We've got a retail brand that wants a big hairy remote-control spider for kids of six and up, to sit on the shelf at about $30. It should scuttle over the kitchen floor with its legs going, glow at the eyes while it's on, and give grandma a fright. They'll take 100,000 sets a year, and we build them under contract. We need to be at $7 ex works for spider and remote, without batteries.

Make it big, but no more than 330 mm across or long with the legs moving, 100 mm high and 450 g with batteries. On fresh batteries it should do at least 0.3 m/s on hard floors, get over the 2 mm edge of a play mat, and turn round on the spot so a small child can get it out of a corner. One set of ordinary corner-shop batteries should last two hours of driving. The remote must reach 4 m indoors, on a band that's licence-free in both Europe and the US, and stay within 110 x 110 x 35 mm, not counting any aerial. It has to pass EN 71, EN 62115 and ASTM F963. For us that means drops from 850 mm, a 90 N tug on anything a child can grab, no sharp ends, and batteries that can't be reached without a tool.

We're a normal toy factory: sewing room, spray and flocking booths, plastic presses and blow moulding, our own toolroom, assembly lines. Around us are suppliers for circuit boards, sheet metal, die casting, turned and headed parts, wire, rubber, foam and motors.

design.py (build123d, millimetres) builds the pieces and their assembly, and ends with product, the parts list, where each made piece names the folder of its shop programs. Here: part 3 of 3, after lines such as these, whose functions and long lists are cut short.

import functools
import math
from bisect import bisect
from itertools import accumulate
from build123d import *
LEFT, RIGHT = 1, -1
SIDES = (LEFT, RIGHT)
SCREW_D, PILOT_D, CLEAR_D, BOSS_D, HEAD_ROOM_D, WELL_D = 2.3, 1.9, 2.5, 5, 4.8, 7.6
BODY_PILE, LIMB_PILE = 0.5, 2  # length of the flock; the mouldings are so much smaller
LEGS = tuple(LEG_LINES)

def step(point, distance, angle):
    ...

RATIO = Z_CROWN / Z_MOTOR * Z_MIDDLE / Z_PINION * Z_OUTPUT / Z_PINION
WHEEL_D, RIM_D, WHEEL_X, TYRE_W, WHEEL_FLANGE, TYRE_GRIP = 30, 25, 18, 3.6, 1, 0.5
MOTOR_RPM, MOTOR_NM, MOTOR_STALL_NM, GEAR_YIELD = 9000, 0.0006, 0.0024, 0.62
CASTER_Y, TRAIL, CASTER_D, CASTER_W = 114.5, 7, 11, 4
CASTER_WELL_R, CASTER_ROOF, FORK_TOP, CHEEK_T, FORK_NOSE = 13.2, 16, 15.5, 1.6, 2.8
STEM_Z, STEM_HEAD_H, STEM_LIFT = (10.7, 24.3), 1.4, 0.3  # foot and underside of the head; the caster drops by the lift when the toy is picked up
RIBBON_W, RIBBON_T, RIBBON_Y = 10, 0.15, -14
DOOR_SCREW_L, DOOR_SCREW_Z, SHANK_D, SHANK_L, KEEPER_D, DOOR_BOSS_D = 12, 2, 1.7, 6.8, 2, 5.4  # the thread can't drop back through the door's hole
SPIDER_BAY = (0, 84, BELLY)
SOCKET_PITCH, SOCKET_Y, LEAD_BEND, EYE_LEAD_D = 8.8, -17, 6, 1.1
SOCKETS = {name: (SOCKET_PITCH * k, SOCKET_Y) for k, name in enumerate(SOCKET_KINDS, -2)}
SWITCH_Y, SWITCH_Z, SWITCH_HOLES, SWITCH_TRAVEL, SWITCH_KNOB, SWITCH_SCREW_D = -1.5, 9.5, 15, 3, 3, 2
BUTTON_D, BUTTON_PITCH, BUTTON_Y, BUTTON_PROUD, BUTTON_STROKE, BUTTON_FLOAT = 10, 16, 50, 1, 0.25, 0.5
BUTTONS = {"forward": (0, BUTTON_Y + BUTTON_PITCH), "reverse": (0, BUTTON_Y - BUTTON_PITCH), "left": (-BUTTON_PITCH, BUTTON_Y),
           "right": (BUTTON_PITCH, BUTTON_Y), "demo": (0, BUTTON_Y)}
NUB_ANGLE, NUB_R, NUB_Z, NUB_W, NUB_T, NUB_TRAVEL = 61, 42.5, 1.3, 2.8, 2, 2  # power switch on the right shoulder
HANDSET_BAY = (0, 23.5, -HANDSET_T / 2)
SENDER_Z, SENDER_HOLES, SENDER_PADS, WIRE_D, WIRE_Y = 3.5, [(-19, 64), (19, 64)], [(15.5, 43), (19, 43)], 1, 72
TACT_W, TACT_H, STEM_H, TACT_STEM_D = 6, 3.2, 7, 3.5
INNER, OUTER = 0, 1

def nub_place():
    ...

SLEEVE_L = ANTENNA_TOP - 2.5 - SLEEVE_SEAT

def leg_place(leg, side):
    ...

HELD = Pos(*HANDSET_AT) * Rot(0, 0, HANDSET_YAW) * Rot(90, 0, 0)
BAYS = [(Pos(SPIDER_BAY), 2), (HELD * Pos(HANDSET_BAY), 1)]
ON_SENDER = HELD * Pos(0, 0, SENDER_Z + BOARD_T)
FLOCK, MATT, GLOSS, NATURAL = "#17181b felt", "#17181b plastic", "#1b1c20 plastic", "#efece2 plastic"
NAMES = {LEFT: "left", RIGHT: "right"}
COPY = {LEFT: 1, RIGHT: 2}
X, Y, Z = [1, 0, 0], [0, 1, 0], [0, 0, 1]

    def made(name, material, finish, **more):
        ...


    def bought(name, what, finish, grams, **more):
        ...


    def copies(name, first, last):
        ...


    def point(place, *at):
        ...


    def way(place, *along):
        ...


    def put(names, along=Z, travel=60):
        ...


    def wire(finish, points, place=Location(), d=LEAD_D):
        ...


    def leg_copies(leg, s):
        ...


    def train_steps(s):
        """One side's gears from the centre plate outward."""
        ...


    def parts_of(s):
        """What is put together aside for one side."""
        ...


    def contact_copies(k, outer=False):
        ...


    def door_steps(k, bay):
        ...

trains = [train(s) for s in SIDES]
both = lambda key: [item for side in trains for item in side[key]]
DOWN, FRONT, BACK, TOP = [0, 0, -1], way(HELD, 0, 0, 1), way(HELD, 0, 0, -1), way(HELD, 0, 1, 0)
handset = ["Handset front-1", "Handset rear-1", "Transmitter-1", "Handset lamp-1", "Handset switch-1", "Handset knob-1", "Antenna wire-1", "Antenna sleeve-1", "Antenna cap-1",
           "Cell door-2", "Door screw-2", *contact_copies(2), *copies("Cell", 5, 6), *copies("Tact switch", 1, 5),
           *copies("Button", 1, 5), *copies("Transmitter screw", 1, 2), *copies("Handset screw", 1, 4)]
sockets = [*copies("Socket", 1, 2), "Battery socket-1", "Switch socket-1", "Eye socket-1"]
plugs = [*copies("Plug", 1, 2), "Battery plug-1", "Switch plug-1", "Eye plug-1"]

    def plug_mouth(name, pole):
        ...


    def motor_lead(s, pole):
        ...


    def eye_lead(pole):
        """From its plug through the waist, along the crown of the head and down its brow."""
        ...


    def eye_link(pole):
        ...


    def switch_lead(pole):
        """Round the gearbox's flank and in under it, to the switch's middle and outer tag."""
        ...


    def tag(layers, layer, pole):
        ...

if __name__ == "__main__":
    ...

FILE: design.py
    def battery_lead(pole):
        """Over the board's edge and down to the outer plus or the inner minus tag."""
        x, y, z = plug_mouth("Battery", -pole)
        radius = 5 + SOCKETS["Battery"][0] - x
        end = tag(2, OUTER if pole > 0 else INNER, pole) + Vector(SPIDER_BAY)
        arch = [step((x + radius, z), radius, angle) for angle in range(180, -1, -30)]
        down = [(end.X - 0.6, end.Y - 3.5, 44), (end.X + 0.6, end.Y - 2, 30)] if pole > 0 else [(end.X - 1, (y + end.Y) / 2 + 2, 45.5)]
        return [(u, y + 0.1 * k * k, v) for k, (u, v) in enumerate(arch)] + down + [tuple(end)]

    def layer_link():
        start, end = tag(2, INNER, 1), tag(2, OUTER, -1)
        return [tuple(start), (end.X - 0.6, start.Y + 3, start.Z + 0.4), (end.X + 0.8, 0, start.Z - 4), (end.X + 0.6, end.Y - 2, end.Z + 7), tuple(end)]

    def handset_lead(pole):
        """A loop of slack behind the board lets the shells lie side by side."""
        start, (x, y), r = tag(1, INNER, pole) + Vector(HANDSET_BAY), SENDER_PADS[pole < 0], 5.5 + pole * 1.2
        loop = [(*step((22, 62), r, angle), -7) for angle in range(0, 181, 45)]
        return [tuple(start), (32 + pole, start.Y + 5, 4), (32 + pole, 42, -3), (22 + r, 50, -6.5), *loop, (x, 50, -6.5), (x, y + 1.5, -2.5), (x, y, SENDER_Z)]

    COLOURS = {1: "red plastic", -1: "black plastic"}
    cables = [
        *[wire(colour, motor_lead(s, pole)) for s in SIDES for pole, colour in COLOURS.items()],
        *[wire("green plastic" if pole > 0 else "white plastic", way_of(pole), d=EYE_LEAD_D) for way_of in (eye_lead, eye_link) for pole in COLOURS],
        *[wire("yellow plastic", switch_lead(pole)) for pole in COLOURS],
        *[wire(colour, battery_lead(pole)) for pole, colour in COLOURS.items()], wire("blue plastic", layer_link(), Pos(SPIDER_BAY)),
        *[wire(colour, handset_lead(pole), HELD) for pole, colour in COLOURS.items()],
    ]

    MOTOR, SWITCH = "130 brushed DC motor 6 V 9000 rpm 0.7 A stall, knurled shaft 8 mm long, with 100 nF capacitor", "slide switch SS12F15 50 V 0.5 A"
    FIBRE = f"black nylon flock fibre, 22 dtex, cut to {LIMB_PILE} mm"
    NUB_SWITCH, TACT = "slide switch SK12D07 3 V 0.3 A", "tact switch 6 x 6 x 7 with return dome, 1.6 N, 50 mA"
    product = {
        "name": "Radio-controlled Black Widow toy spider",
        "yearly": 100000,
        "pieces": {
            **made("Chassis", "ABS", FLOCK), **made("Head shell", "ABS", FLOCK), **made("Abdomen dome", "ABS", FLOCK), **made("Palp", "PVC", MATT),
            **{name: piece for leg in LEGS for name, piece in {**made(f"{leg} leg", "PVC", MATT), **bought(f"{leg} pile", FIBRE, FLOCK, 0.8, material="felt")}.items()},
            **bought("Palp pile", FIBRE, FLOCK, 0.2, material="felt"),
            **{name: piece for leg in LEGS for s in SIDES for name, piece in made(f"{leg} {NAMES[s]} root", "PA6", MATT).items()},
            **made("Left slider", "acetal (POM)", NATURAL), **made("Right slider", "acetal (POM)", NATURAL), **made("Root cover", "ABS", MATT),
            **made("Centre plate", "acetal (POM)", MATT), **made("Left gear case", "acetal (POM)", MATT), **made("Right gear case", "acetal (POM)", MATT),
            **made("Motor pinion", "PA6", NATURAL), **made("Crown gear", "acetal (POM)", NATURAL), **made("Middle gear", "PA6", NATURAL),
            **made("Output gear", "acetal (POM)", NATURAL), **made("Eccentric gear", "PA6", NATURAL),
            **{name: piece for kind in ("Crown pin", "Middle pin", "Eccentric pin", "Caster pin", "Caster stem") for name, piece in made(kind, "cold-heading steel C10C", "nickel").items()},
            **made("Axle", "bolt steel 23MnB4", "nickel"), **made("Wheel", "ABS", MATT), **made("Tyre", "rubber NR", "black rubber"), **made("Caster fork", "acetal (POM)", MATT), **made("Caster wheel", "PA6", MATT),
            **made("Caster cap", "acetal (POM)", NATURAL), **made("Cell door", "ABS", GLOSS), **bought("Ribbon", f"polyester ribbon {RIBBON_W} mm", "red fabric", 0.1, material="fabric"),
            **{name: piece for kind in ("Plus", "Outer plus") for name, piece in made(f"{kind} contact", "spring steel", "nickel").items()},
            **{name: piece for kind in ("Minus", "Link", "Outer minus", "Outer link") for name, piece in made(f"{kind} contact", "spring steel", "nickel", flexible=True).items()},
            **made("Receiver", "FR4", "green plastic"), **made("Transmitter", "FR4", "green plastic"),
            **made("Handset front", "ABS", GLOSS), **made("Handset rear", "ABS", GLOSS), **made("Button", "ABS", "#f2f0f2 plastic"),
            **made("Aerial", "brass C260", "brass"), **bought("Antenna wire", f"stranded copper wire 0.14 mm2, PVC insulated, {WIRE_D} mm across", "black plastic", 0.4), **made("Antenna sleeve", "PVC", "#dfe4f7 plastic"), **made("Antenna cap", "PVC", GLOSS),
            **bought("Motor", MOTOR, "zinc steel", 11), **bought("Motor rotor", MOTOR, "steel", 6),
            **bought("Power switch", SWITCH, "zinc steel", 0.7), **bought("Power knob", SWITCH, MATT, 0.1),
            **bought("Handset switch", NUB_SWITCH, "zinc steel", 0.4), **bought("Handset knob", NUB_SWITCH, MATT, 0.1),
            **bought("Tact switch", TACT, "zinc steel", 0.2), **bought("Tact stem", TACT, MATT, 0.05),
            **bought("Socket", "JST PH header B2B-PH-K, 2 pins, 2 A", NATURAL, 0.2), **bought("Plug", "JST PH plug PHR-2, 2 pins, 2 A", NATURAL, 0.1),
            **bought("Battery socket", "JST XH header B2B-XH-A, 2 pins, 3 A", NATURAL, 0.3), **bought("Battery plug", "JST XH plug XHP-2, 2 pins, 3 A", NATURAL, 0.2),
            **bought("Switch socket", "JST PH header B3B-PH-K, 3 pins, 2 A", NATURAL, 0.2), **bought("Switch plug", "JST PH plug PHR-3, 3 pins, 2 A", NATURAL, 0.1),
            **bought("Eye socket", "JST ZH header B2B-ZR, 2 pins, 1 A", NATURAL, 0.1), **bought("Eye plug", "JST ZH plug ZHR-2, 2 pins, 1 A", NATURAL, 0.05),
            **bought("Handset lamp", "red LED lamp 3 mm, 2 V 5 mA", "#d8281e plastic", 0.1),
            "Eye lamp": {"bought": "LED 3", "finish": "#19d65a plastic"}, "Cell": {"bought": "CELL AA", "grams": 23},
            **bought("Door screw", f"captive thread-forming screw {SCREW_D} x {DOOR_SCREW_L}, pan head, shank waisted to {SHANK_D}", "blackened steel", 0.4, material="steel",
                     threads=[{"male": True, "d": SCREW_D, "pitch": -1, "from": [0, 0, -SHANK_L], "to": [0, 0, -DOOR_SCREW_L]}]),
            "Switch screw": {"bought": f"TAPPING {SWITCH_SCREW_D}x5", "finish": "blackened steel"},
            **{f"{name} screw": {"bought": f"TAPPING {SCREW_D}x{length}", "finish": "blackened steel"} for name, length in
               (("Shell", 8), ("Cover", 8), ("Case", 10), ("Gearbox", 8), ("Receiver", 8), ("Caster", 8), ("Transmitter", 8), ("Handset", 8))},
        },
        "bodies": {
            "spider": ["Chassis-1"], **trains[0]["bodies"], **trains[1]["bodies"],
            "caster": ["Caster fork-1", "Caster pin-1", "Caster stem-1"], "caster wheel": ["Caster wheel-1"],
            "power knob": ["Power knob-1"], "handset knob": ["Handset knob-1"],
            **{f"{name} button": [f"Button-{k}", f"Tact stem-{k}"] for k, name in enumerate(BUTTONS, 1)},  # each button also floats on its stem
        },
        "joins": [
            *both("joins"), ["Caster pin-1", "Caster fork-1", "press"], ["Caster stem-1", "Caster fork-1", "press"],
            *[[name, "Head shell-1", "glue"] for name in copies("Eye lamp", 1, 2)],
            *[[name, "Chassis-1", "press"] for name in contact_copies(1) + contact_copies(1, outer=True)], *[[name, "Handset rear-1", "press"] for name in contact_copies(2)],
            ["Ribbon-1", "Chassis-1", "glue"],
            *[[name, "Receiver-1", "solder"] for name in [*sockets, "Aerial-1"]],
            *[[*pair, "press"] for pair in zip(plugs, sockets)],
            *[[name, "Transmitter-1", "solder"] for name in [*copies("Tact switch", 1, 5), "Handset lamp-1", "Handset switch-1", "Antenna wire-1"]],
            ["Antenna sleeve-1", "Handset front-1", "glue"], ["Antenna cap-1", "Antenna sleeve-1", "glue"],
        ],

        "joints": [
            *both("joints"),
            {"name": "caster swivel", "type": "hinge", "on": "spider", "moves": "caster", "at": [0, CASTER_Y, (CASTER_ROOF + STEM_Z[1]) / 2], "axis": Z},
            {"name": "caster wheel", "type": "hinge", "on": "caster", "moves": "caster wheel", "at": [0, CASTER_Y + TRAIL, CASTER_D / 2], "axis": X},
            {"name": "power switch", "type": "slide", "on": "spider", "moves": "power knob", "at": [0, SWITCH_Y, SWITCH_Z], "axis": X, "range": [-SWITCH_TRAVEL, 0],
             "holds_by": ["Power knob-1", "Power switch-1"]},
            {"name": "handset switch", "type": "slide", "on": "spider", "moves": "handset knob", "at": point(HELD * nub_place(), 0, 0, 0), "axis": way(HELD * nub_place(), 1, 0, 0),
             "range": [-NUB_TRAVEL, 0], "holds_by": ["Handset knob-1", "Handset switch-1"]},
            *[{"name": f"{name} button", "type": "slide", "on": "spider", "moves": f"{name} button", "at": point(ON_SENDER, *at, TACT_H), "axis": BACK, "range": [0, BUTTON_STROKE],
               "holds_by": [f"Tact stem-{k}", f"Tact switch-{k}"]} for k, (name, at) in enumerate(BUTTONS.items(), 1)],
        ],
        "couples": both("couples"),
        "loops": both("loops"),
        "drives": [{"joint": f"{NAMES[s]} wheel", "by": [f"Motor-{COPY[s]}", f"Motor rotor-{COPY[s]}"], "rated": round(MOTOR_NM * RATIO * GEAR_YIELD, 3),
                    "peak": round(MOTOR_STALL_NM * RATIO * GEAR_YIELD, 3), "speed": round(MOTOR_RPM * 6 / RATIO)} for s in SIDES],
        "rolls": {"along": [0, -1, 0], "wheels": [["left wheel", "Tyre-1"], ["right wheel", "Tyre-2"], ["caster wheel", "Caster wheel-1"]]},
        "beside": handset,
        "cables": cables,
        # Left out of the steps: the gears are greased, and the leads are soldered to their tags and laid in their combs and clips while their plugs are still free.
        "order": [
            *parts_of(LEFT), *parts_of(RIGHT),
            # the right case lies open side up as a nest, and all goes in from above; both wheels are then pressed on at once
            {"group": "gearbox", "steps": [{"put": ["Right gear case-1"]}, put(["Crown pin-1", "Middle pin-1"], X, 40), *train_steps(RIGHT)[::-1], put("Centre plate-1", X, 40),
                                           put("Eccentric pin-1", X, 30), *train_steps(LEFT), put("Left gear case-1", X), put(copies("Case screw", 1, 3), X, 30),
                                           *[put(f"@{NAMES[s]} wheel", [s, 0, 0], 20) for s in SIDES]]},
            {"group": "caster", "steps": [{"put": ["Caster fork-1"]}, put("Caster wheel-1", DOWN, 20), put("Caster pin-1", X, 20)]},
            {"group": "receiver", "steps": [{"put": ["Receiver-1"]}, put([*sockets, "Aerial-1"], Z, 10)]},
            {"group": "head", "steps": [{"put": ["Head shell-1"]}, {"put": copies("Eye lamp", 1, 2), "path": [[0, 8, 0], [0, 0, -30]]}]},
            {"put": ["Chassis-1"]},
            put(contact_copies(1), DOWN, 45), put(contact_copies(1, outer=True), DOWN, 30), {"put": ["Ribbon-1"], "in_place": "threaded"},
            put("Caster stem-1"), put("@caster", DOWN, 30), put("Caster cap-1"), put(copies("Caster screw", 1, 2)),
            put(["Power switch-1", "Power knob-1"]), put(copies("Switch screw", 1, 2)), put(["Left slider-1", "Right slider-1"]),
            *[put(leg_copies(leg, s)[2], Z, 50) for leg in LEGS[::-1] for s in SIDES],
            put("Root cover-1", Z, 80), put(copies("Cover screw", 1, 6), Z, 80), put("@gearbox", Z, 90), put(copies("Gearbox screw", 1, 2)),
            put("@receiver"), put(copies("Receiver screw", 1, 2)), put(plugs[:-1]), put("@left palp", Z, 80), put("@right palp", Z, 80),
            put("@head", Z, 80), put("Eye plug-1"), put("Abdomen dome-1", Z, 80), put(copies("Shell screw", 1, 5), DOWN, 45),
            *[put(f"@{NAMES[s]} {leg.lower()} leg", way(leg_place(leg, s), 1, 0, 0), 120) for leg in LEGS for s in SIDES],
            *[put(name, DOWN, 45) for name in copies("Cell", 1, 4)], *door_steps(1, BAYS[0][0]),
            {"group": "transmitter", "steps": [
                {"put": ["Transmitter-1"]}, *[put([f"Tact switch-{k}", f"Tact stem-{k}"], FRONT, 10) for k in range(1, 6)], put("Handset lamp-1", FRONT, 15),
                put(["Handset switch-1", "Handset knob-1"], BACK, 10), put("Antenna wire-1", BACK, 15), put(copies("Button", 1, 5), FRONT, 15)]},
            {"group": "handset back", "steps": [{"put": ["Handset rear-1"]}, put(contact_copies(2), BACK, 30)]},
            {"group": "handset", "steps": [
                {"put": ["Handset front-1"]}, put("@transmitter", BACK, 30), put(copies("Transmitter screw", 1, 2), BACK, 30), put("Antenna sleeve-1", TOP, SLEEVE_L + 10),
                put("@handset back", BACK, 30), put(copies("Handset screw", 1, 4), BACK, 30), put("Antenna cap-1", TOP, 20), put("Cell-5", BACK, 30), put("Cell-6", BACK, 30), *door_steps(2, BAYS[1][0])]},
            put("@handset", [-1, 0, 0], 100),
        ],
        "show": [
            {"light": True, "seconds": 0.4}, {"move": {"reverse button": BUTTON_STROKE}, "seconds": 0.2}, {"move": {"roll": -round(3 * math.pi * WHEEL_D)}, "seconds": 2.4, "steady": True},
            {"move": {"reverse button": 0, "forward button": BUTTON_STROKE}, "seconds": 0.3}, {"move": {"roll": 0}, "seconds": 2.4, "steady": True},
            {"move": {"forward button": 0}, "seconds": 0.3},
        ],
        "spec": {"grams": 350, "volts": 6, "watts": 2.5},
    }
